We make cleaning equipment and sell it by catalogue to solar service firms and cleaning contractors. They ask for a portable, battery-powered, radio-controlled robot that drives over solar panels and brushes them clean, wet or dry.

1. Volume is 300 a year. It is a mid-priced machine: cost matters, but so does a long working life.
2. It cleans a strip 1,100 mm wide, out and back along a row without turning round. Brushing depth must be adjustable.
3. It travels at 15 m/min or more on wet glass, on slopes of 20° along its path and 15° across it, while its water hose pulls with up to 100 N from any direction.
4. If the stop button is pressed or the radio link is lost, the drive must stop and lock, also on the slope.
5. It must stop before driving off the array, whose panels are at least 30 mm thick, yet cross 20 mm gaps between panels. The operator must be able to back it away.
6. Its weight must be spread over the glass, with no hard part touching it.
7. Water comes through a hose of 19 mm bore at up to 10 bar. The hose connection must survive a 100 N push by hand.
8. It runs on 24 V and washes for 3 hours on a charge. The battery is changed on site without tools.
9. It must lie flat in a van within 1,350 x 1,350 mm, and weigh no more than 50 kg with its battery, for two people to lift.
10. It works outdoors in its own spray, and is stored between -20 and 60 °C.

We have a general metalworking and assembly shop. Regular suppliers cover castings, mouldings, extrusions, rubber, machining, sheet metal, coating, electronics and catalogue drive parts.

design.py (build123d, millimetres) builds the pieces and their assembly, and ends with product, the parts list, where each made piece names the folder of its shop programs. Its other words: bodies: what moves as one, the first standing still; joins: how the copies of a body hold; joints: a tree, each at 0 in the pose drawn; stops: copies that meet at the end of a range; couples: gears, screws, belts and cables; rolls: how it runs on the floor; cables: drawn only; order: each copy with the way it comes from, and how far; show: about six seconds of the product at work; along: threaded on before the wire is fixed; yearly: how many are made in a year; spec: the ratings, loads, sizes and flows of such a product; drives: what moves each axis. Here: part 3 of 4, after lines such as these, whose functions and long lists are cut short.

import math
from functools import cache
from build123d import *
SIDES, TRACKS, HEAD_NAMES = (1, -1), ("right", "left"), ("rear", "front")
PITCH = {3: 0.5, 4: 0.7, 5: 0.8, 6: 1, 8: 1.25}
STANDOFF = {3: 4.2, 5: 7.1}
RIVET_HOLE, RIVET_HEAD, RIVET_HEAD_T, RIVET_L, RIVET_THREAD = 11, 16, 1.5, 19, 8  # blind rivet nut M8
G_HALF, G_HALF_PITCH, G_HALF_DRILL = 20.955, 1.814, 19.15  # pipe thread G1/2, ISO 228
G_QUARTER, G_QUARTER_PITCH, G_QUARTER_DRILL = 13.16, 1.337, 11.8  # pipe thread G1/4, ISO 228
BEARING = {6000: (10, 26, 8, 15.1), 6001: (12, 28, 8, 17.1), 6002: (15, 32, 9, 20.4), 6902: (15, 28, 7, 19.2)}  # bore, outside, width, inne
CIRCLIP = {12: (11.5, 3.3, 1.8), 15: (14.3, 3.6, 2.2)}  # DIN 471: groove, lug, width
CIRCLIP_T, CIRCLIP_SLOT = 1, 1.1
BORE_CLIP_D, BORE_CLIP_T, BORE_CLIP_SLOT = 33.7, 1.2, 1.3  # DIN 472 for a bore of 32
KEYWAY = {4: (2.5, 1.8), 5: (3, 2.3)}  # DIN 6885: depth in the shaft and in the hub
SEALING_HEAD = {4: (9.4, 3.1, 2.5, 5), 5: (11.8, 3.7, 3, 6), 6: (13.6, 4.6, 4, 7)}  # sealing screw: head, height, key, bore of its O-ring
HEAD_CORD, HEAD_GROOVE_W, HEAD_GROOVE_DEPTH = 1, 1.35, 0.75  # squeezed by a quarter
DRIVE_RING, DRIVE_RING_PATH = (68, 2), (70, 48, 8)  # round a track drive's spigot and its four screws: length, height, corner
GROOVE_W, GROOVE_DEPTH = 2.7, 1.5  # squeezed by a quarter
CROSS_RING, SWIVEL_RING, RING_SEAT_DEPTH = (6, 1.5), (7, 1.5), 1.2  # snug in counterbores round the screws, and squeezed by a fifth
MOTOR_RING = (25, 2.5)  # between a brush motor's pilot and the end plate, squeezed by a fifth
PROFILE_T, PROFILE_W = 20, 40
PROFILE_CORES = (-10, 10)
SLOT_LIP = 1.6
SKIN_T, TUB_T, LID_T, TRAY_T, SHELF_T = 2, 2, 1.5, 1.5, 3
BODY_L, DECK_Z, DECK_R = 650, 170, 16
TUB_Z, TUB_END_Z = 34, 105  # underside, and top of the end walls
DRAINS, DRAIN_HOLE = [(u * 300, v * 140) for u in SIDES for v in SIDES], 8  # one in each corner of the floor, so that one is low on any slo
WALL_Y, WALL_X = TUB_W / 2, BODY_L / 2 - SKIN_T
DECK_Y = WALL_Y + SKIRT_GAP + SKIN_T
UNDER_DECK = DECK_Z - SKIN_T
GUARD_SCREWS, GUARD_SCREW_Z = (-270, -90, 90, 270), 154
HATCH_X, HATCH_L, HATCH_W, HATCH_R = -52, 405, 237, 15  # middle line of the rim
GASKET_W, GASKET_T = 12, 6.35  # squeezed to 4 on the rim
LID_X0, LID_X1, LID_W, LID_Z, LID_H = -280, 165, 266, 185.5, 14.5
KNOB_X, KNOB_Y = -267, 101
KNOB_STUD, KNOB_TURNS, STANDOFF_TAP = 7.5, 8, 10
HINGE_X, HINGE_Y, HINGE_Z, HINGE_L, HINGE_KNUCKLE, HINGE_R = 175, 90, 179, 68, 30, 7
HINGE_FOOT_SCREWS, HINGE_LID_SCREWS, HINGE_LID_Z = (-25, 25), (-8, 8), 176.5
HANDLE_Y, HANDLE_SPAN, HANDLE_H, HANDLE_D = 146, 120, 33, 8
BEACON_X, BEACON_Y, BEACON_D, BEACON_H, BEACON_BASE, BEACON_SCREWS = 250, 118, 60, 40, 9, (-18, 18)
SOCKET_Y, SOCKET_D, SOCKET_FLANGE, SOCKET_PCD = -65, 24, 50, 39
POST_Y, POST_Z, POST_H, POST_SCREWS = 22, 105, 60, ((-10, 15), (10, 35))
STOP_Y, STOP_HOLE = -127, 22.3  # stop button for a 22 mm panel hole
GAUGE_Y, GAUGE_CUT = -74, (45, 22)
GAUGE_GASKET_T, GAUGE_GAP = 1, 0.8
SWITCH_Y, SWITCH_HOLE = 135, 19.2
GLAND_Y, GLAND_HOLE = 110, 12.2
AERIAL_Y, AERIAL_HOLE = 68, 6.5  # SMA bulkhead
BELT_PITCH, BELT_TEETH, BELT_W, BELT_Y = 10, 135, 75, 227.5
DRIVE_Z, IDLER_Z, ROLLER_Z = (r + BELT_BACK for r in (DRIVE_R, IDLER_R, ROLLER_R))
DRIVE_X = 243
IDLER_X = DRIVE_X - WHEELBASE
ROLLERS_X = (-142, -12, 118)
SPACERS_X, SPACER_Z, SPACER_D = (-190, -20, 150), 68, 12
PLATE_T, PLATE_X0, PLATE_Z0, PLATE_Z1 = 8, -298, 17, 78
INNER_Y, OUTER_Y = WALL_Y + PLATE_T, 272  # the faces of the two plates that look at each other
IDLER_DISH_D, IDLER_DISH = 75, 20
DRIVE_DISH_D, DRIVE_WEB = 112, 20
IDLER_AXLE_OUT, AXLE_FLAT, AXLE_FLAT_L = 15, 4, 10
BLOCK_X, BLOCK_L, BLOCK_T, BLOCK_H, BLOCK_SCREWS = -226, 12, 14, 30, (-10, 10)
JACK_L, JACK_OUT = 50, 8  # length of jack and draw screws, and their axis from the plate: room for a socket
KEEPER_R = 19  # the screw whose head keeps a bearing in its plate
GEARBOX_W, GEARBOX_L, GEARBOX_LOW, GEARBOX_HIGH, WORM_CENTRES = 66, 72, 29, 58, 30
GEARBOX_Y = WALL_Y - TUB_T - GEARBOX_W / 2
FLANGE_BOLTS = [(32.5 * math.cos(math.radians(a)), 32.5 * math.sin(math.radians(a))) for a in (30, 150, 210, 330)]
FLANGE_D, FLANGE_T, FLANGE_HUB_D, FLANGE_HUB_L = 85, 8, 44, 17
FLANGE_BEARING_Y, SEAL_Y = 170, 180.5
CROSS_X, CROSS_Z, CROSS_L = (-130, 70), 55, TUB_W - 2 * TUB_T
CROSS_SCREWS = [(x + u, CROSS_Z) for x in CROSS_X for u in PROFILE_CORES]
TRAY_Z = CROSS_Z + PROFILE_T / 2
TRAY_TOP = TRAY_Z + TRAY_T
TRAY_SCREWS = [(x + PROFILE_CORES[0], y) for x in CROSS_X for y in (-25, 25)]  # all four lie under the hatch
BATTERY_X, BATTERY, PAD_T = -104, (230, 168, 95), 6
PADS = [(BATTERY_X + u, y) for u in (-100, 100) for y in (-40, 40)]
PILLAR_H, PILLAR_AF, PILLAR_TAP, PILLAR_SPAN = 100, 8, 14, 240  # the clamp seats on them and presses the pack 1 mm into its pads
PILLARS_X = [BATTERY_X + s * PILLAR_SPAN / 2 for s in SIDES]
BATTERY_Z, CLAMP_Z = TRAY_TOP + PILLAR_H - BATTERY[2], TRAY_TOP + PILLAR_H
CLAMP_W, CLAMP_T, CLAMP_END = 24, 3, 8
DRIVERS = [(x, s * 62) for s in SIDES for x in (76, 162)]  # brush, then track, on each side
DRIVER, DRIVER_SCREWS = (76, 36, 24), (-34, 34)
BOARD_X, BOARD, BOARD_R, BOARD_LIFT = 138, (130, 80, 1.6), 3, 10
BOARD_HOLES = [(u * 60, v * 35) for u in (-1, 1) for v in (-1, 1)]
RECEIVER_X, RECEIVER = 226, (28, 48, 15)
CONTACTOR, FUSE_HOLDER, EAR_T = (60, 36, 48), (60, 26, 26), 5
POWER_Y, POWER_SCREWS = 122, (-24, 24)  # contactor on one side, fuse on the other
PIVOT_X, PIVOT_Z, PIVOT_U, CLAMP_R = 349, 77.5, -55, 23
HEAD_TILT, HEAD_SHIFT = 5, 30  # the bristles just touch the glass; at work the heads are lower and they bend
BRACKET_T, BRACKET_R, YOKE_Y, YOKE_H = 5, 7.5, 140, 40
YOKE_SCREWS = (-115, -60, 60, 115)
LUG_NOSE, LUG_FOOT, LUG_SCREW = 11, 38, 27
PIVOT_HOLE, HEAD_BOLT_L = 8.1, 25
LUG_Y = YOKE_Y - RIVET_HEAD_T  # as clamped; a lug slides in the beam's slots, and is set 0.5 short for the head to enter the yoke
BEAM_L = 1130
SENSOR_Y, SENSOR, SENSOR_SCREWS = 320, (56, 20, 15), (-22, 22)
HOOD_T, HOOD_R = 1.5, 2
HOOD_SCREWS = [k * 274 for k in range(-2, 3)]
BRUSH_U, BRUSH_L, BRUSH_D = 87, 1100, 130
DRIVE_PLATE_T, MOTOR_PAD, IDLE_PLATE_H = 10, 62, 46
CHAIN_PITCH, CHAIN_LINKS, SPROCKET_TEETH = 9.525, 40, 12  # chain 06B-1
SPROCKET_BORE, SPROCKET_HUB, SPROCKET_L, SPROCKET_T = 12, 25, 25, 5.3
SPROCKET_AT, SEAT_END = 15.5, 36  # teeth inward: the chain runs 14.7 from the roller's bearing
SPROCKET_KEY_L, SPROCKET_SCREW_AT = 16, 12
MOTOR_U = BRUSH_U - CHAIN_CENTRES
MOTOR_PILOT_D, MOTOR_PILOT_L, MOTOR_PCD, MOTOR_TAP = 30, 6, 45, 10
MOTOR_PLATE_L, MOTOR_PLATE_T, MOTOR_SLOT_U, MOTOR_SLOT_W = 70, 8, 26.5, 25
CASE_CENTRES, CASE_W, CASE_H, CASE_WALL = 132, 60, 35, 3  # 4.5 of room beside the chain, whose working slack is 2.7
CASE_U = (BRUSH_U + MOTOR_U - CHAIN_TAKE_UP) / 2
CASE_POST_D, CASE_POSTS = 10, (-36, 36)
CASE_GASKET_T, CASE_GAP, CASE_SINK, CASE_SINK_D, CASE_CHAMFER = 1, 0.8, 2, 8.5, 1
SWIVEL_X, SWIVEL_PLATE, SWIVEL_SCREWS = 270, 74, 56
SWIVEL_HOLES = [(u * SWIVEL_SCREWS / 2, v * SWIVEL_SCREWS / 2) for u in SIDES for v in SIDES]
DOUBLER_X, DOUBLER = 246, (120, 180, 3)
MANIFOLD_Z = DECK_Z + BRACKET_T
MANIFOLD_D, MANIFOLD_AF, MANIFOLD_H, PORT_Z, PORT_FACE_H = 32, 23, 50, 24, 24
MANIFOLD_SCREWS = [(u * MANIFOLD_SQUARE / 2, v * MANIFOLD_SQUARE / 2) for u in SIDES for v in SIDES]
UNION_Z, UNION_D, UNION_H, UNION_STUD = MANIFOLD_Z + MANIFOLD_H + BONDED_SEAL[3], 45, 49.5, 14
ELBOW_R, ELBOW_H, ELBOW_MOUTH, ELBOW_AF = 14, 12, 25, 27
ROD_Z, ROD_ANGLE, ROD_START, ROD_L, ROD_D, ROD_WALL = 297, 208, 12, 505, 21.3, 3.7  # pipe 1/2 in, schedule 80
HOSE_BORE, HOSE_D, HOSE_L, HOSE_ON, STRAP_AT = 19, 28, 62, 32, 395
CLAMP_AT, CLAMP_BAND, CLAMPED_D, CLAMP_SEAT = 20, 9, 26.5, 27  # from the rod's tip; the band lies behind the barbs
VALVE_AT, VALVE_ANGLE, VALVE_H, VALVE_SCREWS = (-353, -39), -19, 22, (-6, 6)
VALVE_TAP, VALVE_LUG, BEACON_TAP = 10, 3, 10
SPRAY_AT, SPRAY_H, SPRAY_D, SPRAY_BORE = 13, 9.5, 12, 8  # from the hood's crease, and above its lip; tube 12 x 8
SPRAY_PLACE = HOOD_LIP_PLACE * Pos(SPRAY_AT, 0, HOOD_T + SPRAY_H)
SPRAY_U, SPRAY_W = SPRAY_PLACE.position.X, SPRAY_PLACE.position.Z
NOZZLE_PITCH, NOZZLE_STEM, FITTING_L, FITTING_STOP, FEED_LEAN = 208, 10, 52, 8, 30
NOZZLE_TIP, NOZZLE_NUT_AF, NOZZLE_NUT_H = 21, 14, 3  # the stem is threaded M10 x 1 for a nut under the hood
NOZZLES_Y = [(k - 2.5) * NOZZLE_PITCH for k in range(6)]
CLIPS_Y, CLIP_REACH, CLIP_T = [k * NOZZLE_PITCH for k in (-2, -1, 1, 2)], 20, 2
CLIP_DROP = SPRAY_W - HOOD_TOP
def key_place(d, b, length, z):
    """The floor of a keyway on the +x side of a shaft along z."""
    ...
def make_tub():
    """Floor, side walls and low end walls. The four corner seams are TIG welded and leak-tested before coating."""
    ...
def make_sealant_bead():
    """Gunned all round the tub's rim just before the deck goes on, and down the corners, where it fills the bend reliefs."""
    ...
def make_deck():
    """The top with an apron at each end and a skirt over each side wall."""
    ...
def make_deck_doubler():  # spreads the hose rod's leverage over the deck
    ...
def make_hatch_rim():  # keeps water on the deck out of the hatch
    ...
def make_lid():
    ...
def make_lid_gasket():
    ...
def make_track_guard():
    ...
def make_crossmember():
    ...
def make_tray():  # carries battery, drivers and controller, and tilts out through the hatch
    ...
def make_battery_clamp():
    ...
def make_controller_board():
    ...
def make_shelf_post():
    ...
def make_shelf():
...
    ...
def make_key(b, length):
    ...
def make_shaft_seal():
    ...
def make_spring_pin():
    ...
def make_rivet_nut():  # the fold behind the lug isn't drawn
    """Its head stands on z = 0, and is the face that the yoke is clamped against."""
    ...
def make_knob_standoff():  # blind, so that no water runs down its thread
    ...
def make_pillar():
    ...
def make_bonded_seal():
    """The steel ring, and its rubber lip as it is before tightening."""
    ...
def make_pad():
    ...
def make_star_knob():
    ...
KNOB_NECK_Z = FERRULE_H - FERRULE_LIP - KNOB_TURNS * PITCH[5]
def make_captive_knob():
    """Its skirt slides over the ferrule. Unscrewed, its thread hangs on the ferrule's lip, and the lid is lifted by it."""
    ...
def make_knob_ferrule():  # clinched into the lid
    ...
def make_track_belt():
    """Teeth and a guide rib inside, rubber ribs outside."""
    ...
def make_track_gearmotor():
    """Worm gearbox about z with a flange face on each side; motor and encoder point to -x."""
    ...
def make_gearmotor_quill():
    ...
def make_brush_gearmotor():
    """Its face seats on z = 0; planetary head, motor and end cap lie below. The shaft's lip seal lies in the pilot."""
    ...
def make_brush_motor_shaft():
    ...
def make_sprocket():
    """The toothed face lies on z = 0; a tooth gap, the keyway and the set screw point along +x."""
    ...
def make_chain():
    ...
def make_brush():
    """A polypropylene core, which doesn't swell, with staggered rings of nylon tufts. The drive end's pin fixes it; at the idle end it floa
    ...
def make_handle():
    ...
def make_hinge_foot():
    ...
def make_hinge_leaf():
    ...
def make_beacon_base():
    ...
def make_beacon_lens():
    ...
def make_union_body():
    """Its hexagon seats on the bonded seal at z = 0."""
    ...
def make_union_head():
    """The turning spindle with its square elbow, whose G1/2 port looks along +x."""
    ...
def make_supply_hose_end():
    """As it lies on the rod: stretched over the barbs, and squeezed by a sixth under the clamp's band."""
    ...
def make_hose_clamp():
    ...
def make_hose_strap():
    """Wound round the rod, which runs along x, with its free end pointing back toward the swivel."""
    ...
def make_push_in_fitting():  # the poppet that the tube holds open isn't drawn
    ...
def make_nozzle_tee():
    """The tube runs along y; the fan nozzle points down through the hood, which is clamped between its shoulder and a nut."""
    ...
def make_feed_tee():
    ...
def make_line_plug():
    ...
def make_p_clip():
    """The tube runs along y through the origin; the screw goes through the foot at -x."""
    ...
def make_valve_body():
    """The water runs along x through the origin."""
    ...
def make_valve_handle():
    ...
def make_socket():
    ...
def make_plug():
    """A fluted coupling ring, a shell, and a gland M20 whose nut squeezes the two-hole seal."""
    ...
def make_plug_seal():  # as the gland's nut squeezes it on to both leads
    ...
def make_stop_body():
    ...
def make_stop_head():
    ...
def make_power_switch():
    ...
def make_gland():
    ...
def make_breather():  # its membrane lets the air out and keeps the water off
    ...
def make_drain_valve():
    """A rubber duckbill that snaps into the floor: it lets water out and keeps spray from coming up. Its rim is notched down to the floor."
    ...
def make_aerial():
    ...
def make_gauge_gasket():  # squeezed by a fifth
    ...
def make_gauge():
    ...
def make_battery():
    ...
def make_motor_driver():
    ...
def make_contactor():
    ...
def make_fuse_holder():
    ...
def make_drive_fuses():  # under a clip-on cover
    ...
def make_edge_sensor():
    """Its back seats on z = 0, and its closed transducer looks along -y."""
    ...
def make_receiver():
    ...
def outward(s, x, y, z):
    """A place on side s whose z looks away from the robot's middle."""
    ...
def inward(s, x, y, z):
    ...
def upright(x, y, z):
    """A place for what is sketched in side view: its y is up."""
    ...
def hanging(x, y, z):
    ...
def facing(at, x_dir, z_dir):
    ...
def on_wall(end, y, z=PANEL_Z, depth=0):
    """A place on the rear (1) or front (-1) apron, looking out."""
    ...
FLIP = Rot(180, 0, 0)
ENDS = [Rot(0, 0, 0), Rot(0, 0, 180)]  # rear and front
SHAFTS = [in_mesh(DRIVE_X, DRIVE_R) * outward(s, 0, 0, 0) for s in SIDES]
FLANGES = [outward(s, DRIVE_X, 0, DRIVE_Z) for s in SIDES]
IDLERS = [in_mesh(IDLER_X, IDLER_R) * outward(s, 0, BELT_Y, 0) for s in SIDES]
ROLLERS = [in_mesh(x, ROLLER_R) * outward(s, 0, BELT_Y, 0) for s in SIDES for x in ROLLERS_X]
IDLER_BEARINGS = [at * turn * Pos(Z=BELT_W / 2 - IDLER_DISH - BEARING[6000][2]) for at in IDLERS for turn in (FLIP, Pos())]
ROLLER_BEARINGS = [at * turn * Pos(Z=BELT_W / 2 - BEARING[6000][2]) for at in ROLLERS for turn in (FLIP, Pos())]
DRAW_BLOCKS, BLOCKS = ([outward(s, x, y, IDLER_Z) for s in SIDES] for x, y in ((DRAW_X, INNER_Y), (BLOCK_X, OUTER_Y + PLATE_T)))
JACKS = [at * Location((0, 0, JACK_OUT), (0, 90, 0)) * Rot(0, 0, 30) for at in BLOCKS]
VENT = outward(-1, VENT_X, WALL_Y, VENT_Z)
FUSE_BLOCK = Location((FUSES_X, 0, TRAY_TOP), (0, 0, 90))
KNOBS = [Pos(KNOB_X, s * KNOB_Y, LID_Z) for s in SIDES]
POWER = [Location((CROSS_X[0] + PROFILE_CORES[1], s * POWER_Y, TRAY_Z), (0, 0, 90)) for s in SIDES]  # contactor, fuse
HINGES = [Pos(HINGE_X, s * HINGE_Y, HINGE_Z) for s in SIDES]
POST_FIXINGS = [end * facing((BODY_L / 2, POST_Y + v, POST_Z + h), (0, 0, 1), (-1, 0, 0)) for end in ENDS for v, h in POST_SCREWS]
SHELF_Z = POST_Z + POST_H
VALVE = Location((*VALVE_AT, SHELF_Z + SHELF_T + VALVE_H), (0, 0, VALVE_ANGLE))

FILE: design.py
PORTS = [Pos(SWIVEL_X, 0, MANIFOLD_Z + PORT_Z) * end * Location((MANIFOLD_AF / 2, 0, 0), (0, 90, 0)) for end in ENDS]
SWIVEL = Location((SWIVEL_X, 0, UNION_Z), (0, 0, ROD_ANGLE))
ROD = SWIVEL * Location((ROD_START, 0, ROD_Z - UNION_Z), (0, 90, 0))

PIVOTS = [end * Location((PIVOT_X, 0, PIVOT_Z), (0, HEAD_TILT, 0)) for end in ENDS]
HEADS = [at * Pos(-PIVOT_U, HEAD_SHIFT, 0) for at in PIVOTS]
LUGS = [at * turn * Pos(-PIVOT_U, LUG_Y, 0) for at in PIVOTS for turn in (Pos(), FLIP)]
LUG_FIXINGS = [at * facing((-PROFILE_T / 2, -LUG_SCREW, w), (0, 1, 0), (-1, 0, 0)) for at in LUGS for w in PROFILE_CORES]
PIVOT_BOLTS = [at * outward(s, 0, 0, 0) for at in PIVOTS for s in SIDES]
CLAMP_BOLTS = [at * outward(s, CLAMP_R, 0, 0) for at in PIVOTS for s in SIDES]
SENSORS = [at * facing((-PIVOT_U - PROFILE_T / 2, s * SENSOR_Y, PROFILE_CORES[0]), (0, -1, 0), (-1, 0, 0)) for at in PIVOTS for s in SIDES]
DRIVE_ENDS = [at * outward(-1, 0, BEAM_L / 2, 0) for at in HEADS]
IDLE_ENDS = [at * outward(1, 0, BEAM_L / 2, 0) for at in HEADS]
MOTORS = [at * Pos(MOTOR_U, 0, -MOTOR_PLATE_T) for at in DRIVE_ENDS]
MOTOR_SHAFTS = [at * Location((MOTOR_U, 0, 0), (0, 0, 90)) for at in DRIVE_ENDS]
DRIVE_STUBS = [at * Location((BRUSH_U, 0, 0), (0, 0, -90)) for at in DRIVE_ENDS]
IDLE_STUBS = [at * hanging(0, 0, -BEAM_L) for at in DRIVE_STUBS]
STUBS = [at for pair in zip(DRIVE_STUBS, IDLE_STUBS) for at in pair]
SPROCKETS = [at for pair in zip(MOTOR_SHAFTS, DRIVE_STUBS) for at in pair]
CASES = [at * Pos(CASE_U, 0, DRIVE_PLATE_T) for at in DRIVE_ENDS]
SPRAYS = [at * Pos(SPRAY_U, 0, SPRAY_W) for at in HEADS]
NOZZLES = [at * SPRAY_PLACE * Pos(Y=y) for at in HEADS for y in NOZZLES_Y]
FEEDS = [at * Rot(0, -FEED_LEAN, 0) for at in SPRAYS]
DRIVE_RINGS = [outward(s, DRIVE_X, y, DRIVE_Z) for s in SIDES for y in (WALL_Y + GROOVE_DEPTH / 2, INNER_Y - GROOVE_DEPTH / 2)]
CROSS_RINGS = [outward(s, x, y, z) for s in SIDES for y in (WALL_Y + RING_SEAT_DEPTH / 2, INNER_Y - RING_SEAT_DEPTH / 2) for x, z in CROSS_SCREWS]
SEALED_SCREWS = {  # each screw whose hole opens into the tub from a wet face: thread, length, places
    "Spacer screw": (5, 12, [inward(s, x, WALL_Y - TUB_T, SPACER_Z) for s in SIDES for x in SPACERS_X]),
    "Flange screw": (6, 30, [at * Pos(u, w, INNER_Y + FLANGE_T) for at in FLANGES for u, w in FLANGE_BOLTS]),
    "Hinge screw": (4, 8, [hanging(HINGE_X, s * HINGE_Y + v, UNDER_DECK) for s in SIDES for v in HINGE_FOOT_SCREWS]),
    "Handle screw": (5, 12, [hanging(u * HANDLE_SPAN / 2, s * HANDLE_Y, UNDER_DECK) for s in SIDES for u in SIDES]),
    "Beacon screw": (4, 8, [hanging(BEACON_X, BEACON_Y + v, UNDER_DECK) for v in BEACON_SCREWS]),
    "Post screw": (5, 6, [at * Pos(Z=SKIN_T) for at in POST_FIXINGS]),
    "Swivel screw": (4, 12, [Pos(SWIVEL_X + u, v, MANIFOLD_Z) for u, v in SWIVEL_HOLES])}
SET_SCREW_L, PANEL_NUT_H = 5, 4
SET_SCREW_TOP = SPROCKET_BORE / 2 - KEYWAY[4][0] + 4 + SET_SCREW_L

if __name__ == "__main__":
    clinch = make_clinch_nut
    button, cap = make_button_screw, make_cap_screw
    flanged = {length: button(5, length, 11.8) for length in (6, 12, 25)}
    sealing = {name: [at * make_sealing_screw(d, length) for at in places] for name, (d, length, places) in SEALED_SCREWS.items()}
    head_seal = {name: [at * Pos(Z=HEAD_GROOVE_DEPTH / 2) * make_o_ring(SEALING_HEAD[d][3], HEAD_CORD) for at in places] for name, (d, _, places) in SEALED_SCREWS.items()}
    drive_ring, drain, plug_seal, nozzle_nut = make_drive_ring(), make_drain_valve(), make_plug_seal(), make_nut(NOZZLE_STEM, NOZZLE_NUT_AF, NOZZLE_NUT_H)
    inner, outer = ({number: make_bearing(number)[k] for number in BEARING} for k in (0, 1))
    pillar, (seal_ring, seal_lip) = make_pillar(), make_bonded_seal()
    circlip = {d: make_circlip(d) for d in CIRCLIP}
    slot_nut, knob, pad, pan_screw = make_slot_nut(), make_star_knob(), make_pad(), make_pan_screw(8)
    guard, crossmember, yoke, post, shelf = make_track_guard(), make_crossmember(), make_yoke(), make_shelf_post(), make_shelf()
    inner_plate, outer_plate, spacer = make_inner_track_plate(), make_outer_track_plate(), make_track_spacer()
    roller, roller_axle, roller_sleeve = make_road_roller(), make_roller_axle(), make_roller_sleeve()
    idler, idler_axle, idler_sleeve = make_idler(), make_idler_axle(), make_idler_sleeve()
    pulley, shaft, flange, belt = make_drive_pulley(), make_drive_shaft(), make_bearing_flange(), make_track_belt()
    gearmotor, quill, seal, bore_clip = make_track_gearmotor(), make_gearmotor_quill(), make_shaft_seal(), make_bore_circlip()
    quill_key, pulley_key, sprocket_key = (make_key(b, length) for _, b, length, _ in (*SHAFT_KEYS, SPROCKET_KEY))
    block, draw_block, jack_screw, jack_nut = make_tension_block(), make_draw_block(), make_jack_screw(), make_nut(6, 10, 3)
    sensor, driver, lid_knob, ferrule = make_edge_sensor(), make_motor_driver(), make_captive_knob(), make_knob_ferrule()
    board_standoff, knob_standoff = make_ring(3, STANDOFF[3], BOARD_LIFT), make_knob_standoff()
    handle, hinge_foot, hinge_leaf = make_handle(), make_hinge_foot(), make_hinge_leaf()
    socket, socket_nut, plug, fitting = make_socket(), make_nut(SOCKET_D, 28, PANEL_NUT_H), make_plug(), make_push_in_fitting()
    beam, hood, lug, rivet_nut, head_bolt = make_head_beam(), make_hood(), make_head_lug(), make_rivet_nut(), button(8, HEAD_BOLT_L, 17.8)
    drive_end, idle_end, case, case_gasket = make_drive_end_plate(), make_idle_end_plate(), make_chain_case(), make_case_gasket()
    brush, roller_tube, drive_stub, idle_stub, spring_pin = make_brush(), make_roller_tube(), make_drive_stub(), make_idle_stub(), make_spring_pin()
    brush_motor, motor_shaft, motor_plate = make_brush_gearmotor(), make_brush_motor_shaft(), make_motor_plate()
    sprocket, set_screw, chain, sunk = make_sprocket(), make_set_screw(SET_SCREW_L), make_chain(), {length: make_countersunk_screw(length) for length in (16, 25)}
    nozzle, feed_tee, line_plug, p_clip = make_nozzle_tee(), make_feed_tee(), make_line_plug(), make_p_clip()
    long_tube, short_tube = make_long_spray_tube(), make_short_spray_tube()

    assembly = Compound(children=[
        Location() * make_tub(),  # Tub-1
        Location() * make_deck(),  # Deck-1
        Location() * make_sealant_bead(),  # Sealant bead-1
        VENT * make_breather(),  # Breather-1
        VENT * hanging(0, 0, -TUB_T) * make_nut(12, 15, 2.8),  # Breather nut-1
        *[Pos(x, y, TUB_Z + TUB_T) * drain for x, y in DRAINS],  # Drain valve
        Location((DOUBLER_X, 0, UNDER_DECK - DOUBLER[2])) * make_deck_doubler(),  # Deck doubler-1
        Location((HATCH_X, 0, DECK_Z)) * make_hatch_rim(),  # Hatch rim-1
        *[end * guard for end in ENDS],  # Track guard
        *[inward(s, x, WALL_Y - TUB_T, GUARD_SCREW_Z) * clinch(4) for s in SIDES for x in GUARD_SCREWS],  # Guard nut
        *[outward(s, x, DECK_Y + SKIN_T, GUARD_SCREW_Z) * button(4, 10) for s in SIDES for x in GUARD_SCREWS],  # Guard screw
        *[end * Pos(PIVOT_X, 0, PIVOT_Z) * yoke for end in ENDS],  # Yoke
        *[on_wall(end, y, PIVOT_Z, SKIN_T + TUB_T) * FLIP * clinch(6) for end in SIDES for y in YOKE_SCREWS],  # Yoke nut
        *[on_wall(end, y, PIVOT_Z, -BRACKET_T) * button(6, 16) for end in SIDES for y in YOKE_SCREWS],  # Yoke screw
        *[facing((x, TUB_T - WALL_Y, CROSS_Z), (0, 0, 1), (0, 1, 0)) * crossmember for x in CROSS_X],  # Crossmember
        *[outward(s, x, INNER_Y, z) * flanged[25] for s in SIDES for x, z in CROSS_SCREWS],  # Crossmember screw
        *[at * make_o_ring(*CROSS_RING) for at in CROSS_RINGS],  # Crossmember O-ring

        *[upright(0, s * (INNER_Y - PLATE_T / 2) + PLATE_T / 2, 0) * inner_plate for s in SIDES],  # Inner track plate
        *[at * drive_ring for at in DRIVE_RINGS],  # Drive O-ring
        *[upright(0, s * (OUTER_Y + PLATE_T / 2) + PLATE_T / 2, 0) * outer_plate for s in SIDES],  # Outer track plate
        *[outward(s, x, INNER_Y, SPACER_Z) * spacer for s in SIDES for x in SPACERS_X],  # Track spacer
        *[screw for screw in sealing["Spacer screw"]],  # Spacer screw
        *[ring for ring in head_seal["Spacer screw"]],  # Spacer screw seal
        *[outward(s, x, INNER_Y, ROLLER_Z) * roller_axle for s in SIDES for x in ROLLERS_X],  # Roller axle
        *[inward(s, x, WALL_Y, ROLLER_Z) * flanged[12] for s in SIDES for x in ROLLERS_X],  # Axle screw

        *[outward(s, x, OUTER_Y + PLATE_T, z) * flanged[12] for s in SIDES for x, z in PILOTS],  # Track plate screw
        *[outward(s, DRIVE_X - KEEPER_R, OUTER_Y + PLATE_T, DRIVE_Z) * flanged[6] for s in SIDES],  # Outer keeper screw
        *[at * roller for at in ROLLERS],  # Road roller
        *[at * inner[6000] for at in ROLLER_BEARINGS],  # Roller bearing inner ring
        *[at * outer[6000] for at in ROLLER_BEARINGS],  # Roller bearing outer ring
        *[at * Pos(Z=BELT_W / 2) * roller_sleeve for at in ROLLERS],  # Roller sleeve
        *[outward(s, IDLER_X, INNER_Y, IDLER_Z) * idler_axle for s in SIDES],  # Idler axle
        *[at * idler for at in IDLERS],  # Idler
        *[at * inner[6000] for at in IDLER_BEARINGS],  # Idler bearing inner ring
        *[at * outer[6000] for at in IDLER_BEARINGS],  # Idler bearing outer ring
        *[at * Pos(Z=BELT_W / 2 - IDLER_DISH) * idler_sleeve for at in IDLERS],  # Idler sleeve
        *[at * block for at in BLOCKS],  # Tension block
        *[at * draw_block for at in DRAW_BLOCKS],  # Draw block
        *[at * Pos(0, w, BLOCK_T) * button(4, 20) for pair in zip(DRAW_BLOCKS, BLOCKS) for at in pair for w in BLOCK_SCREWS],  # Block screw
        *[at * Location((-BLOCK_L / 2, 0, JACK_OUT), (0, -90, 0)) * cap(6, JACK_L) for at in DRAW_BLOCKS],  # Draw screw
        *[at * Pos(Z=IDLER_X + AXLE_FLAT + JACK_L - BLOCK_X) * jack_screw for at in JACKS],  # Jack screw
        *[at * Pos(Z=BLOCK_L / 2) * jack_nut for at in JACKS],  # Jack nut
        *[upright(DRIVE_X, s * GEARBOX_Y, DRIVE_Z) * gearmotor for s in SIDES],  # Track gearmotor
        *[at * Pos(Z=GEARBOX_Y) * quill for at in SHAFTS],  # Track gearmotor output
        *[at * flange for at in FLANGES],  # Bearing flange
        *[screw for screw in sealing["Flange screw"]],  # Flange screw
        *[ring for ring in head_seal["Flange screw"]],  # Flange screw seal
        *[at * Pos(Z=FLANGE_BEARING_Y) * inner[6002] for at in FLANGES],  # Flange bearing inner ring
        *[at * Pos(Z=FLANGE_BEARING_Y) * outer[6002] for at in FLANGES],  # Flange bearing outer ring
        *[at * Pos(Z=FLANGE_BEARING_Y - BORE_CLIP_T) * bore_clip for at in FLANGES],  # Bore circlip
        *[at * Pos(Z=SEAL_Y) * seal for at in FLANGES],  # Shaft seal
        *[at * shaft for at in SHAFTS],  # Drive shaft
        *[at * key_place(*SHAFT_KEYS[0]) * quill_key for at in SHAFTS],  # Gearmotor key
        *[at * key_place(*SHAFT_KEYS[1]) * pulley_key for at in SHAFTS],  # Pulley key
        *[at * Pos(Z=BELT_Y) * pulley for at in SHAFTS],  # Drive pulley
        *[at * Pos(Z=z) * circlip[15] for at in SHAFTS for z in (FLANGE_BEARING_Y - CIRCLIP_T, BELT_Y + DRIVE_WEB / 2)],  # Shaft circlip
        *[at * Pos(Z=OUTER_Y) * inner[6001] for at in FLANGES],  # Outer bearing inner ring
        *[at * Pos(Z=OUTER_Y) * outer[6001] for at in FLANGES],  # Outer bearing outer ring
        *[at * Pos(Z=OUTER_Y + PLATE_T) * circlip[12] for at in SHAFTS],  # End circlip
        *[upright(0, s * BELT_Y, 0) * belt for s in SIDES],  # Track belt

        Location((0, 0, TRAY_Z)) * make_tray(),  # Tray-1
        *[Pos(x, y, TRAY_TOP) * flanged[6] for x, y in TRAY_SCREWS],  # Tray screw
        *[Location((x, y, TRAY_Z - SLOT_LIP), (0, 0, 90)) * slot_nut for x, y in TRAY_SCREWS],  # Tray slot nut
        *[hanging(x, y, TRAY_TOP) * pad for x, y in PADS],  # Battery pad
        Location((BATTERY_X, 0, BATTERY_Z)) * make_battery(),  # Battery-1
        *[Location((x, 0, TRAY_TOP), (0, 0, 30)) * pillar for x in PILLARS_X],  # Battery pillar
        *[hanging(x, 0, TRAY_Z) * flanged[12] for x in PILLARS_X],  # Pillar screw
        Location((BATTERY_X, 0, CLAMP_Z)) * make_battery_clamp(),  # Battery clamp-1
        *[Pos(x, 0, CLAMP_Z + CLAMP_T) * knob for x in PILLARS_X],  # Battery knob
        *[Pos(x, y, TRAY_TOP) * driver for x, y in DRIVERS],  # Motor driver
        *[hanging(x + u, y, TRAY_Z) * clinch(3) for x, y in DRIVERS for u in DRIVER_SCREWS],  # Driver nut
        *[Pos(x + u, y, TRAY_TOP + 3) * pan_screw for x, y in DRIVERS for u in DRIVER_SCREWS],  # Driver screw
        Location((BOARD_X, 0, TRAY_Z + BOARD_LIFT)) * make_controller_board(),  # Controller board-1
        *[Pos(BOARD_X + u, v, TRAY_Z) * board_standoff for u, v in BOARD_HOLES],  # Board standoff
        *[Pos(BOARD_X + u, v, TRAY_Z + BOARD_LIFT + BOARD[2]) * pan_screw for u, v in BOARD_HOLES],  # Board screw
        Location((RECEIVER_X, 0, TRAY_TOP)) * make_receiver(),  # Radio receiver-1
        POWER[0] * make_contactor(),  # Contactor-1
        POWER[1] * make_fuse_holder(),  # Main fuse-1
        *[at * Pos(u, 0, EAR_T) * button(5, 10) for at in POWER for u in POWER_SCREWS],  # Power screw
        *[at * Pos(u, 0, -SLOT_LIP) * slot_nut for at in POWER for u in POWER_SCREWS],  # Power slot nut
        FUSE_BLOCK * make_drive_fuses(),  # Drive fuses-1
        *[FUSE_BLOCK * hanging(u, 0, -TRAY_T) * clinch(3) for u in DRIVER_SCREWS],  # Fuse block nut
        *[FUSE_BLOCK * Pos(u, 0, 3) * pan_screw for u in DRIVER_SCREWS],  # Fuse block screw

        Location() * make_lid(),  # Lid-1
        Location((HATCH_X, 0, LID_Z - LID_T - GASKET_T)) * make_lid_gasket(),  # Lid gasket-1
        *[at * hinge_foot for at in HINGES],  # Hinge foot
        *[at * hinge_leaf for at in HINGES],  # Hinge leaf
        *[screw for screw in sealing["Hinge screw"]],  # Hinge screw
        *[ring for ring in head_seal["Hinge screw"]],  # Hinge screw seal
        *[Location((LID_X1 - LID_T, s * HINGE_Y + v, HINGE_LID_Z), (0, -90, 0)) * button(4, 8) for s in SIDES for v in HINGE_LID_SCREWS],  # Lid screw, thread lock
        *[Pos(KNOB_X, s * KNOB_Y, UNDER_DECK) * knob_standoff for s in SIDES],  # Knob standoff
        *[at * ferrule for at in KNOBS],  # Knob ferrule
        *[at * lid_knob for at in KNOBS],  # Lid knob
        *[Pos(0, s * HANDLE_Y, DECK_Z) * handle for s in SIDES],  # Bow handle
        *[screw for screw in sealing["Handle screw"]],  # Handle screw
        *[ring for ring in head_seal["Handle screw"]],  # Handle screw seal
        Location((BEACON_X, BEACON_Y, DECK_Z)) * make_beacon_base(),  # Beacon base-1
        Location((BEACON_X, BEACON_Y, DECK_Z)) * make_beacon_lens(),  # Beacon lens-1
        *[screw for screw in sealing["Beacon screw"]],  # Beacon screw
        *[ring for ring in head_seal["Beacon screw"]],  # Beacon screw seal
        *[on_wall(end, end * SOCKET_Y) * socket for end in SIDES],  # Head socket
        *[on_wall(end, end * SOCKET_Y, depth=SKIN_T) * FLIP * socket_nut for end in SIDES],  # Socket nut
        *[on_wall(end, end * SOCKET_Y) * plug for end in SIDES],  # Head plug
        *[on_wall(end, end * SOCKET_Y) * plug_seal for end in SIDES],  # Plug seal
        on_wall(-1, STOP_Y) * make_stop_body(),  # Stop button-1
        on_wall(-1, STOP_Y) * make_stop_head(),  # Stop button head-1
        on_wall(-1, STOP_Y, depth=SKIN_T) * FLIP * make_nut(22, 27, 3),  # Stop button nut-1
        on_wall(-1, SWITCH_Y) * make_power_switch(),  # Power switch-1
        on_wall(-1, SWITCH_Y, depth=SKIN_T) * FLIP * make_nut(19, 22, 3),  # Switch nut-1
        on_wall(-1, GAUGE_Y) * make_gauge(),  # Battery gauge-1
        on_wall(-1, GAUGE_Y, depth=GAUGE_GASKET_T - GAUGE_GAP) * make_gauge_gasket(),  # Gauge gasket-1
        on_wall(1, GLAND_Y) * make_gland(),  # Cable gland-1
        on_wall(1, GLAND_Y, depth=SKIN_T) * FLIP * make_nut(12, 15, 2.8),  # Gland nut-1
        on_wall(1, AERIAL_Y) * make_aerial(),  # Aerial-1
        on_wall(1, AERIAL_Y, depth=SKIN_T) * FLIP * make_nut(6.35, 7.9, 1.8),  # Aerial nut-1
        *[end * Pos(BODY_L / 2 + PROFILE_T / 2, POST_Y, POST_Z) * post for end in ENDS],  # Shelf post
        *[screw for screw in sealing["Post screw"]],  # Post screw
        *[ring for ring in head_seal["Post screw"]],  # Post screw seal
        *[at * Pos(Z=-SLOT_LIP) * slot_nut for at in POST_FIXINGS],  # Post slot nut
        *[end * Pos(BODY_L / 2, POST_Y, SHELF_Z) * shelf for end in ENDS],  # Shelf
        *[end * Pos(BODY_L / 2 + PROFILE_T / 2, POST_Y + v, SHELF_Z + SHELF_T) * button(5, 16) for end in ENDS for v in PROFILE_CORES],  # Shelf screw

        VALVE * make_valve_body(),  # Water valve-1
        VALVE * make_valve_handle(),  # Water valve handle-1
        *[VALVE * hanging(0, v, -VALVE_H - SHELF_T) * button(4, 12) for v in VALVE_SCREWS],  # Valve screw
        Location((SWIVEL_X, 0, DECK_Z)) * make_swivel_plate(),  # Swivel plate-1
        *[Pos(SWIVEL_X + u, v, DECK_Z + RING_SEAT_DEPTH / 2) * make_o_ring(*SWIVEL_RING) for u, v in SWIVEL_HOLES],  # Swivel O-ring
        *[hanging(SWIVEL_X + u, v, UNDER_DECK - DOUBLER[2]) * clinch(4) for u, v in SWIVEL_HOLES],  # Swivel nut
        *[screw for screw in sealing["Swivel screw"]],  # Swivel screw
        *[ring for ring in head_seal["Swivel screw"]],  # Swivel screw seal
        Location((SWIVEL_X, 0, MANIFOLD_Z)) * make_manifold(),  # Manifold-1
        *[hanging(SWIVEL_X + u, v, DECK_Z) * sunk[16] for u, v in MANIFOLD_SCREWS],  # Manifold screw
        *[at * fitting for at in PORTS],  # Push-in fitting
        Location((SWIVEL_X, 0, MANIFOLD_Z + MANIFOLD_H)) * seal_ring,  # Bonded seal ring-1
        Location((SWIVEL_X, 0, MANIFOLD_Z + MANIFOLD_H)) * seal_lip,  # Bonded seal lip-1
        Location((SWIVEL_X, 0, UNION_Z)) * make_union_body(),  # Rotary union-1
        SWIVEL * make_union_head(),  # Rotary union head-1
        ROD * make_hose_rod(),  # Hose rod-1
        ROD * make_supply_hose_end(),  # Supply hose end-1
        ROD * Location((0, 0, ROD_L - CLAMP_AT), (0, 0, -90)) * make_hose_clamp(),  # Hose clamp-1
        SWIVEL * Pos(STRAP_AT, 0, ROD_Z - UNION_Z) * make_hose_strap(),  # Hose strap-1

        *[at * upright(0, BEAM_L / 2, 0) * beam for at in HEADS],  # Head beam
        *[at * lug for at in LUGS],  # Head lug
        *[at * Pos(Z=BRACKET_T) * button(5, 10) for at in LUG_FIXINGS],  # Lug screw
        *[at * Pos(Z=-SLOT_LIP) * slot_nut for at in LUG_FIXINGS],  # Lug slot nut
        *[at * Pos(Z=LUG_Y) * rivet_nut for at in PIVOT_BOLTS],  # Pivot nut
        *[at * Pos(Z=YOKE_Y + BRACKET_T) * head_bolt for at in PIVOT_BOLTS],  # Pivot screw
        *[at * Pos(Z=LUG_Y) * rivet_nut for at in CLAMP_BOLTS],  # Clamp nut
        *[at * Pos(Z=YOKE_Y + BRACKET_T) * head_bolt for at in CLAMP_BOLTS],  # Clamp bolt
        *[at * sensor for at in SENSORS],  # Edge sensor
        *[at * Pos(u, 0, EAR_T) * button(5, 10) for at in SENSORS for u in SENSOR_SCREWS],  # Sensor screw
        *[at * Pos(u, 0, -SLOT_LIP) * slot_nut for at in SENSORS for u in SENSOR_SCREWS],  # Sensor slot nut
        *[at * drive_end for at in DRIVE_ENDS],  # Drive end plate
        *[at * idle_end for at in IDLE_ENDS],  # Idle end plate
        *[at * Pos(u, w, DRIVE_PLATE_T) * sunk[25] for at in DRIVE_ENDS for u, w in BEAM_END_HOLES],  # Drive plate screw
        *[at * Pos(u, w, PLATE_T) * button(5, 25) for at in IDLE_ENDS for u, w in BEAM_END_HOLES],  # End plate screw
        *[at * hanging(u, w, 0) * flanged[6] for at in DRIVE_ENDS for u, w in KEEPER_TAPS],  # Bearing keeper screw
        *[at * inner[6902] for at in STUBS],  # Brush bearing inner ring
        *[at * outer[6902] for at in STUBS],  # Brush bearing outer ring
        *[at * Pos(Z=BEARING[6902][2]) * circlip[15] for at in STUBS],  # Stub circlip
        *[at * drive_stub for at in DRIVE_STUBS],  # Drive stub
        *[at * idle_stub for at in IDLE_STUBS],  # Idle stub
        *[at * Location((0, 0, STUB_PIN), (0, 90, 0)) * spring_pin for at in STUBS],  # Spring pin
        *[at * Pos(Z=-BEAM_L / 2) * roller_tube for at in DRIVE_STUBS],  # Roller tube
        *[at * Pos(Z=-BEAM_L / 2) * brush for at in DRIVE_STUBS],  # Roller brush
        *[at * motor_plate for at in MOTORS],  # Motor plate
        *[at * Pos(u, w, MOTOR_PLATE_T) * sunk[16] for at in MOTORS for u, w in MOTOR_FACE_HOLES],  # Motor face screw
        *[at * brush_motor for at in MOTORS],  # Brush gearmotor
        *[at * motor_shaft for at in MOTOR_SHAFTS],  # Brush gearmotor output
        *[at * Pos(Z=(MOTOR_PILOT_L + MOTOR_PLATE_T) / 2) * make_o_ring(*MOTOR_RING) for at in MOTORS],  # Pilot O-ring
        *[at * hanging(u, w, -MOTOR_PLATE_T) * cap(5, 16) for at in DRIVE_ENDS for u, w in MOTOR_TAPS],  # Motor screw
        *[at * key_place(*SPROCKET_KEY) * sprocket_key for at in SPROCKETS],  # Sprocket key
        *[at * Pos(Z=SPROCKET_AT) * sprocket for at in SPROCKETS],  # Sprocket
        *[at * Location((SET_SCREW_TOP, 0, SPROCKET_AT + SPROCKET_SCREW_AT), (0, 90, 0)) * set_screw for at in SPROCKETS],  # Set screw
        *[at * Pos(MOTOR_U, 0, SPROCKET_AT + SPROCKET_T / 2) * chain for at in DRIVE_ENDS],  # Chain
        *[at * case_gasket for at in CASES],  # Case gasket
        *[at * case for at in CASES],  # Chain case
        *[at * Pos(u, 0, CASE_GAP + CASE_H - CASE_SINK) * button(4, 40) for at in CASES for u in CASE_POSTS],  # Case screw
        *[at * hood for at in HEADS],  # Hood
        *[at * Pos(0, y, PROFILE_W / 2 + HOOD_T) * flanged[6] for at in HEADS for y in HOOD_SCREWS],  # Hood screw
        *[at * Location((0, y, PROFILE_W / 2 - SLOT_LIP), (0, 0, 90)) * slot_nut for at in HEADS for y in HOOD_SCREWS],  # Hood slot nut
        *[at * nozzle for at in NOZZLES],  # Nozzle tee
        *[at * hanging(0, 0, -SPRAY_H - HOOD_T) * nozzle_nut for at in NOZZLES],  # Nozzle nut
        *[at * feed_tee for at in FEEDS],  # Feed tee
        *[at * outward(s, 0, NOZZLE_PITCH / 4, 0) * short_tube for at in SPRAYS for s in SIDES[::-1]],  # Short spray tube
        *[at * upright(0, y, 0) * long_tube for at in SPRAYS for y in CLIPS_Y],  # Long spray tube
        *[at * outward(s, 0, NOZZLES_Y[-1], 0) * line_plug for at in SPRAYS for s in SIDES[::-1]],  # Line plug
        *[at * Pos(Y=y) * p_clip for at in SPRAYS for y in CLIPS_Y],  # Tube clip
        *[at * Pos(-CLIP_REACH, y, CLIP_T - CLIP_DROP) * button(4, 6) for at in SPRAYS for y in CLIPS_Y],  # Clip screw
        *[at * hanging(-CLIP_REACH, y, -CLIP_DROP - HOOD_T) * clinch(4) for at in SPRAYS for y in CLIPS_Y],  # Clip nut
    ])


# ---------------------------------------------------------------- product

def copies(name, count=1, unit=0):
    """The names of a piece's copies in one of several like units."""
    return [f"{name}-{unit * count + k + 1}" for k in range(count)]


def one(name, unit=0):
    return f"{name}-{unit + 1}"


def spot(place, x=0, y=0, z=0):
    return [round(c, 3) for c in (place * Pos(x, y, z)).position]


def way(place, x=0, y=0, z=1):
    return [round(c, 5) for c in (place * Pos(x, y, z)).position - place.position]


def made(name, material, finish, **more):
    return {name: {"folder": name.lower().replace(" ", "_"), "material": material, "finish": finish, **more}}


def bought(sold_as, *names, **more):
    return {name: {"bought": sold_as, **more} for name in names}


def thread(d, start, end, male=False, pitch=None):
    start, end = ([0, 0, p] if isinstance(p, (int, float)) else list(p) for p in (start, end))
    return {"male": male, "d": d, "pitch": pitch or PITCH[d], "from": start, "to": end}


def panel_nut(name, size, d, pitch, high):
    return bought(f"thin panel nut {size}", name, material="brass", finish="nickel", threads=[thread(d, 0, high, pitch=pitch)])


def o_ring(name, size):
    return bought("ORING {:g}x{:g}".format(*size), name, material="rubber NBR")


def sealing_screw(name, d, length):
    sold_as = f"sealing screw M{d} x {length}, socket pan head with captive nitrile seal, A2"
    return {**bought(sold_as, name, material=A2, finish=A2, threads=[thread(d, 0, -length, male=True)]), **bought(sold_as, f"{name} seal", material="rubber NBR", finish="black rubber")}


SHEET, BAR, PROFILE, STAINLESS = "aluminium 5052-H32", "aluminium 6061-T6", "aluminium 6063-T6", "stainless steel 303"
SPRING = "stainless spring steel 301"
WHITE, SILVER, BLACK, A2 = "white paint", "aluminium", "black plastic", "stainless steel"
TRACK_MOTOR = "DC worm gear motor 24 V 120 W, 60:1, 50 rpm, self-locking, hollow shaft 14, Hall encoder, suppressed with chokes and capacitors"
BRUSH_MOTOR = "sealed DC planetary gear motor 24 V 150 W, 12:1, 250 rpm, IP67, stainless shaft 12 with lip seal, lead in a gland, suppressed with chokes and capacitors"
HEAD_PLUG = "keyed circular plug M24, 2 poles of 30 A and 4 of 5 A, gland with two-hole seal for leads of 6 and 5 mm, IP67"
UNION, HINGE = "rotary union G1/2 with elbow, spindle in two sealed 2RS ball bearings, 10 bar, NBR seals", "torque hinge 68 mm, 2 N m"
GAUGE, LID_KNOB = "potted snap-in battery gauge 24 V with panel gasket, 45 x 22 cut-out, IP67", "captive star knob 24, stainless stud M5, with self-clinching ferrule"
BEACON, STOP = "LED beacon lamp 24 V 3 W, IP65", "short emergency stop switch 22 mm, twist release, 2 NC, 24 V 5 A, IP65"
HAND_VALVE, UNION_SEAL = "push-in ball valve for tube 12, 10 bar", "bonded seal G 1/2, 21.54 x 28.58 x 2.49, stainless and nitrile"

# Fixing screws are fitted with medium thread lock; knobs and jack screws are not. It seals the guards' and yokes' screws, whose threads are the only way past
#     the tub's clinch nuts. Every other screw through the body has an O-ring under its head, and one in the joint if it comes from outside.
# The draw screws and the heads' bolts, which are turned again in service, have a nylon locking patch. A head's four bolts are eased half a turn to set
#     its depth, and are tight at work. The hose rod bottoms in its port, locked and sealed with anaerobic pipe sealant.
PIECES = {
    **made("Tub", SHEET, WHITE), **made("Deck", SHEET, WHITE), **made("Deck doubler", SHEET, WHITE), **made("Hatch rim", SHEET, WHITE),
    **made("Lid", SHEET, WHITE), **made("Lid gasket", "foam", "black foam"),  # closed-cell EPDM
    **made("Track guard", SHEET, WHITE), **made("Yoke", SHEET, WHITE), **made("Crossmember", PROFILE, SILVER),
    **made("Tray", SHEET, SILVER), **made("Battery clamp", SHEET, SILVER), **made("Controller board", "FR4", "green plastic"),
    **made("Shelf post", PROFILE, SILVER), **made("Shelf", SHEET, WHITE),
    **made("Inner track plate", BAR, SILVER), **made("Outer track plate", BAR, SILVER), **made("Track spacer", BAR, SILVER),
    **made("Roller axle", STAINLESS, A2), **made("Roller sleeve", BAR, SILVER), **made("Road roller", BAR, SILVER),
    **made("Idler axle", STAINLESS, A2), **made("Idler sleeve", BAR, SILVER), **made("Idler", BAR, SILVER), **made("Tension block", BAR, SILVER),
    **made("Drive shaft", STAINLESS, A2), **made("Bearing flange", BAR, SILVER), **made("Drive pulley", BAR, SILVER),
    **made("Head beam", PROFILE, SILVER), **made("Head lug", SHEET, WHITE), **made("Hood", SHEET, WHITE),
    **made("Drive end plate", BAR, WHITE), **made("Idle end plate", BAR, SILVER), **made("Chain case", BAR, WHITE),
    **made("Case gasket", "rubber NBR", "black rubber"), **made("Roller tube", BAR, SILVER), **made("Drive stub", STAINLESS, A2), **made("Idle stub", STAINLESS, A2),
    **made("Swivel plate", SHEET, WHITE), **made("Manifold", BAR, "black paint"),
    **made("Hose rod", BAR, SILVER), **made("Long spray tube", "TPU", "clear"), **made("Short spray tube", "TPU", "clear"),  # polyether push-in tube, 10 bar
    **made("Draw block", BAR, SILVER), **made("Motor plate", BAR, "black paint"),

    **bought(TRACK_MOTOR, "Track gearmotor", material="aluminium", finish="dark grey paint", grams=2100,
             threads=[thread(6, (u, w, s * GEARBOX_W / 2), (u, w, s * (GEARBOX_W / 2 - 13))) for u, w in FLANGE_BOLTS for s in SIDES]),
    **bought(TRACK_MOTOR, "Track gearmotor output", material="steel", finish="blackened steel", grams=170),
    **bought(BRUSH_MOTOR, "Brush gearmotor", material="steel", finish="black paint", grams=1600,
             threads=[thread(5, (u, w, 0), (u, w, -MOTOR_TAP)) for u, w in MOTOR_FACE_HOLES]),
    **bought(BRUSH_MOTOR, "Brush gearmotor output", material=A2, finish=A2, grams=45),
    **bought("timing belt 75 T10 1350 with guide rib, steel cord, ribbed rubber back", "Track belt", material="rubber", finish="black rubber",
             grams=1050),  # polyurethane under its rubber back
    **bought("roller chain 06B-1, pitch 9.525 mm, 40 links", "Chain", material="steel", finish="blackened steel", grams=155),
    **bought(f"sprocket 06B-1, {SPROCKET_TEETH} teeth, bore 12 with keyway", "Sprocket", material="steel C45", finish="blackened steel",
             threads=[thread(5, (SPROCKET_HUB / 2, 0, SPROCKET_SCREW_AT), (SPROCKET_BORE / 2 + KEYWAY[4][1], 0, SPROCKET_SCREW_AT))]),
    **bought("tufted roller brush 130 x 1100, nylon bristles in a UV-stabilised polypropylene core, bore 30, one pin hole and one slot", "Roller brush",
             material="PP", finish="#1560e0 plastic", grams=1100),
    **{f"{place} bearing {ring} ring": {"bought": f"ball bearing {number}-2RS, stainless, two rubber seals", "material": A2, "finish": A2} for ring in ("inner", "outer")
       for place, number in (("Roller", 6000), ("Idler", 6000), ("Outer", 6001), ("Flange", 6002), ("Brush", 6902))},
    **bought("rotary shaft seal 17 x 30 x 7, type A, nbr", "Shaft seal", material="rubber NBR", finish="black rubber", grams=6),
    **bought("O-ring {:g} x {:g}, NBR 70".format(*DRIVE_RING), "Drive O-ring", material="rubber NBR", finish="black rubber"),
    **o_ring("Crossmember O-ring", CROSS_RING), **o_ring("Swivel O-ring", SWIVEL_RING), **o_ring("Pilot O-ring", MOTOR_RING),
    **bought("shaft circlip DIN 471 15 x 1, groove 14.3 x 1.1", "Shaft circlip", "Stub circlip", material=SPRING, finish=A2),
    **bought("shaft circlip DIN 471 12 x 1, groove 11.5 x 1.1", "End circlip", material=SPRING, finish=A2),
    **bought("bore circlip DIN 472 32 x 1.2, groove 33.7 x 1.3", "Bore circlip", material=SPRING, finish=A2),
    **{name: {"bought": f"parallel key DIN6885 A {b} x {b} x {length}, stainless", "material": "stainless steel 316", "finish": A2}
       for name, (_, b, length, _) in zip(("Gearmotor key", "Pulley key", "Sprocket key"), (*SHAFT_KEYS, SPROCKET_KEY))},
    **bought("stainless spring pin ISO 8752 5 x 40", "Spring pin", material=SPRING, finish=A2),
    **bought("blind rivet nut M8, flat head, sheet 3-5.5, stainless", "Pivot nut", "Clamp nut", material=A2, finish=A2, threads=[thread(8, RIVET_THREAD - RIVET_L, -RIVET_L)]),
    **bought(f"flanged button head screw M8 x {HEAD_BOLT_L}, A2, with nylon thread lock patch", "Pivot screw", "Clamp bolt", material=A2, finish=A2, threads=[thread(8, 0, -HEAD_BOLT_L, male=True)]),

    **bought("lithium battery pack 24 V 40 Ah with protection board, thermistor and two carrying straps", "Battery", material="ABS", finish="dark grey plastic", grams=5600),
    **bought("H-bridge motor driver 24 V 30 A with adjustable current limit and current sense output, potted", "Motor driver", material="aluminium", finish="black paint", grams=85),
    **bought("radio receiver 2.4 GHz, 5 V, serial output 115.2 kbaud", "Radio receiver", material="ABS", finish=BLACK, grams=18),
    **bought("sealed DC contactor 100 A with terminal boots, coil 24 V 3 W", "Contactor", material="PA6", finish=BLACK, grams=160),
    **bought("covered fuse block with a MIDI fuse 40 A and a blade fuse 3 A", "Main fuse", material="PA6", finish=BLACK, grams=35),
    **bought("covered fuse block, one stud to four blade fuses 20 A", "Drive fuses", material="PA6", finish=BLACK, grams=60),
    **bought("flat ultrasonic distance sensor, 20 to 150 mm, temperature compensated, cone 60 degrees, 24 V, NPN pulse of 10 us a mm every 10 ms, IP67", "Edge sensor",
             material="PBT", finish=BLACK, grams=40),
    **bought("screw-in membrane vent M12 x 1.5 with O-ring, IP67", "Breather", material="PA6", finish=BLACK, grams=3, threads=[thread(12, 0, -8, True, 1.5)]),
    **bought(f"snap-in duckbill drain for a hole of {DRAIN_HOLE} in sheet of {TUB_T}, EPDM", "Drain valve", material="rubber EPDM", finish="black rubber"),
    **bought("neutral-cure silicone sealant, from a cartridge", "Sealant bead", material="silicone", finish="white rubber"),
    **bought(BEACON, "Beacon base", material="ABS", finish=BLACK, grams=35, threads=[thread(4, (0, v, 0), (0, v, BEACON_TAP)) for v in BEACON_SCREWS]),
    **bought(BEACON, "Beacon lens", material="PC", finish="#c8141e plastic", grams=25),
    **bought("circular panel socket M24 with flange gasket, 2 poles of 30 A and 4 of 5 A, IP67", "Head socket", material="zinc", finish="nickel", grams=40,
             threads=[thread(SOCKET_D, 0, -12, True, 1.5), thread(SOCKET_D, 3.5, 17, True, 1.5)]),
    **bought(HEAD_PLUG, "Head plug", material="zinc", finish="nickel", grams=55, threads=[thread(SOCKET_D, 7, 17, pitch=1.5)]),
    **bought(HEAD_PLUG, "Plug seal", material="rubber EPDM", finish="black rubber"),
    **bought(STOP, "Stop button", material="PA6", finish=BLACK, grams=30, threads=[thread(22, 0, -22, True, 1.5)]),
    **bought(STOP, "Stop button head", material="PA6", finish="red plastic", grams=9),
    **bought("latching push switch 19 mm, 24 V 5 A, IP67", "Power switch", material=A2, finish=A2, grams=22, threads=[thread(19, 0, -18, True, 1)]),
    **bought(GAUGE, "Battery gauge", material="ABS", finish=BLACK, grams=20), **bought(GAUGE, "Gauge gasket", material="rubber EPDM", finish="black rubber"),
    **bought("stub aerial 2.4 GHz on a sealed SMA bulkhead, IP67", "Aerial", material="TPU", finish=BLACK, grams=8, threads=[thread(6.35, 0, -12, True, 0.706)]),
    **bought("GLAND M12", "Cable gland", finish=BLACK),
    **panel_nut("Breather nut", "M12x1.5", 12, 1.5, 2.8), **panel_nut("Socket nut", "M24x1.5", SOCKET_D, 1.5, PANEL_NUT_H),
    **panel_nut("Stop button nut", "M22x1.5", 22, 1.5, 3), **panel_nut("Switch nut", "M19x1", 19, 1, 3),
    **panel_nut("Gland nut", "M12x1.5", 12, 1.5, 2.8), **panel_nut("Aerial nut", "1/4-36", 6.35, 0.706, 1.8),

    **bought(HINGE, "Hinge foot", material="zinc", finish="black paint", grams=45,
             threads=[thread(4, (0, v, DECK_Z - HINGE_Z), (0, v, DECK_Z - HINGE_Z + 8)) for v in HINGE_FOOT_SCREWS]),
    **bought(HINGE, "Hinge leaf", material="zinc", finish="black paint", grams=30,
             threads=[thread(4, (LID_X1 - HINGE_X, v, HINGE_LID_Z - HINGE_Z), (LID_X1 - HINGE_X + 7, v, HINGE_LID_Z - HINGE_Z)) for v in HINGE_LID_SCREWS]),

    **bought("star knob 24 with stud M5 x 10", "Battery knob", material="PA6", finish=BLACK, grams=6, threads=[thread(5, 0, -10, male=True)]),
    **bought(LID_KNOB, "Lid knob", material="PA6", finish=BLACK, grams=6, threads=[thread(5, KNOB_NECK_Z, -KNOB_STUD, male=True)]),
    **bought(LID_KNOB, "Knob ferrule", material=A2, finish=A2),
    **bought("self-clinching standoff M5 x 16, blind, stainless", "Knob standoff", material=A2, finish=A2,
             threads=[thread(5, LID_Z - LID_T - UNDER_DECK, LID_Z - LID_T - UNDER_DECK - STANDOFF_TAP)]),
    **bought(f"hexagon standoff M5 x {PILLAR_H}, female-female, 8 across flats, brass", "Battery pillar", material="brass", finish="nickel",
             threads=[thread(5, 0, PILLAR_TAP), thread(5, PILLAR_H, PILLAR_H - PILLAR_TAP)]),
    **bought(UNION_SEAL, "Bonded seal ring", material=A2, finish=A2), **bought(UNION_SEAL, "Bonded seal lip", material="rubber NBR", finish="black rubber"),
    **bought("bow handle 120, tapped M5", "Bow handle", material=A2, finish="chrome", threads=[thread(5, (u * HANDLE_SPAN / 2, 0, 0), (u * HANDLE_SPAN / 2, 0, 12)) for u in SIDES]),
    **bought(UNION, "Rotary union", material="brass", finish="brass", grams=330, threads=[thread(G_HALF, 0, -UNION_STUD, True, G_HALF_PITCH)]),
    **bought(UNION, "Rotary union head", material="brass", finish="brass", grams=170,
             threads=[thread(G_HALF, (ELBOW_MOUTH, 0, ROD_Z - UNION_Z), (ROD_START, 0, ROD_Z - UNION_Z), pitch=G_HALF_PITCH)]),
    **bought("self-sealing push-in fitting G1/4 for tube 12, shut while the tube is out, with O-ring, 10 bar", "Push-in fitting", material="PBT", finish=BLACK, grams=18,
             threads=[thread(G_QUARTER, 0, -7, True, G_QUARTER_PITCH)]),
    **bought(HAND_VALVE, "Water valve", material="PBT", finish=BLACK, threads=[thread(4, (0, v, -VALVE_H), (0, v, VALVE_TAP - VALVE_H)) for v in VALVE_SCREWS]),
    **bought(HAND_VALVE, "Water valve handle", material="acetal (POM)", finish=BLACK),
    **bought("push-in tee for tube 12 with fan nozzle in a stem M10x1", "Nozzle tee", material="PBT", finish=BLACK, threads=[thread(NOZZLE_STEM, -SPRAY_H, -NOZZLE_TIP, True, 1)]),
    **bought(f"thin lock nut M10x1, hexagon {NOZZLE_NUT_AF}, glass-filled nylon", "Nozzle nut", material="PA6-GF30", finish=BLACK, threads=[thread(NOZZLE_STEM, 0, NOZZLE_NUT_H, pitch=1)]),
    **bought("push-in tee for tube 12", "Feed tee", material="PBT", finish=BLACK),
    **bought("push-in plug 12", "Line plug", material="PBT", finish=BLACK),
    **bought("P-clip 12, nylon", "Tube clip", material="PA6", finish=BLACK),
    **bought("water hose 19 x 28, EPDM", "Supply hose end", material="rubber EPDM", finish="#d4283c rubber"),  # only the end of the trailing hose
    **bought("worm drive hose clamp 20-32", "Hose clamp", material=A2, finish=A2, grams=18),
    **bought("hook and loop tie band 20 mm", "Hose strap", material="fabric", finish="#d4283c fabric", grams=12),

    **{piece: entry for name, (d, length, _) in SEALED_SCREWS.items() for piece, entry in sealing_screw(name, d, length).items()},
    **bought("ISO7380 M4x8", "Lid screw, thread lock", finish=A2), **bought("ISO7380 M4x6", "Clip screw", finish=A2),
    **bought("ISO7380 M4x10", "Guard screw", finish=A2), **bought("ISO7380 M4x12", "Valve screw", finish=A2),
    **bought("ISO7380 M4x40", "Case screw", finish=A2), **bought("ISO7380 M5x10", "Lug screw", "Power screw", "Sensor screw", finish=A2),
    **bought("ISO7380 M5x16", "Shelf screw", finish=A2), **bought("ISO7380 M5x25", "End plate screw", finish=A2),
    **bought("ISO7380 M6x16", "Yoke screw", finish=A2), **bought("ISO7380 M4x20", "Block screw", finish=A2),
    **bought("flanged button head screw M5 x 6, A2", "Hood screw", "Tray screw", "Outer keeper screw", "Bearing keeper screw", material=A2, finish=A2,
             threads=[thread(5, 0, -6, male=True)]),
    **bought("flanged button head screw M5 x 12, A2", "Axle screw", "Track plate screw", "Pillar screw", material=A2, finish=A2, threads=[thread(5, 0, -12, male=True)]),
    **bought("flanged button head screw M5 x 25, A2", "Crossmember screw", material=A2, finish=A2, threads=[thread(5, 0, -25, male=True)]),
    **bought("ISO4762 M6x50", "Draw screw", finish=A2), **bought("ISO4762 M5x16", "Motor screw", finish=A2),
    **bought("ISO10642 M5x16", "Manifold screw", "Motor face screw", finish=A2), **bought("ISO10642 M5x25", "Drive plate screw", finish=A2),
    **bought("ISO4026 M5x5", "Set screw"), **bought("ISO4017 M6x50", "Jack screw", finish=A2), **bought("ISO4035 M6", "Jack nut", finish=A2),
    **bought("ISO7045 M3x8", "Board screw", "Driver screw", "Fuse block screw"),
    **bought("CLINCH M3", "Driver nut", "Fuse block nut"), **bought("CLINCH M4", "Guard nut", "Swivel nut", "Clip nut"),
    **bought("CLINCH M6", "Yoke nut"), **bought("STANDOFF M3x10", "Board standoff"), **bought("FOOT 12x6", "Battery pad"),
    **bought("hammer nut for profile 20, slot 6, M5, steel", *[f"{place} slot nut" for place in ("Tray", "Power", "Post", "Lug", "Sensor", "Hood")],
             material="mild steel", finish="zinc steel", threads=[thread(5, 1.3, -3.1)]),
}

BODIES, JOINS, JOINTS, STOPS, COUPLES, DRIVES = {"frame": ["Tub-1"]}, [], [], [], [], []


def join(how, names, to):
    JOINS.extend([name, to, how] for name in names)


def hinge(name, on, parts, place, axis=(0, 1, 0), **more):
    BODIES[name] = parts
    JOINTS.append({"name": name, "type": "hinge", "on": on, "moves": name, "at": spot(place), "axis": list(axis), **more})


# Self-clinching nuts and standoffs hold by the sheet that flows into their groove, which isn't drawn
join("press", copies("Guard nut", 8) + copies("Yoke nut", 8), "Tub-1")
join("press", copies("Knob standoff", 2), "Deck-1")
join("press", copies("Knob ferrule", 2), "Lid-1")
join("press", copies("Swivel nut", 4), "Deck doubler-1")
join("press", copies("Driver nut", 8) + copies("Fuse block nut", 2) + copies("Board standoff", 4), "Tray-1")
join("glue", copies("Battery pad", 4) + ["Radio receiver-1"], "Tray-1")  # self-adhesive pads, foam tape
join("weld", ["Hatch rim-1", "Deck doubler-1"], "Deck-1")  # TIG: the rim all round, the doubler in stitches
join("snap", ["Battery gauge-1"], "Deck-1")
join("snap", copies("Drain valve", 4), "Tub-1")
join("glue", ["Lid gasket-1"], "Lid-1")
join("glue", ["Tub-1", "Deck-1"], "Sealant bead-1")
join("press", ["Supply hose end-1"], "Hose rod-1")
join("clamp", ["Hose clamp-1"], "Supply hose end-1")
join("tie", ["Hose strap-1"], "Hose rod-1")
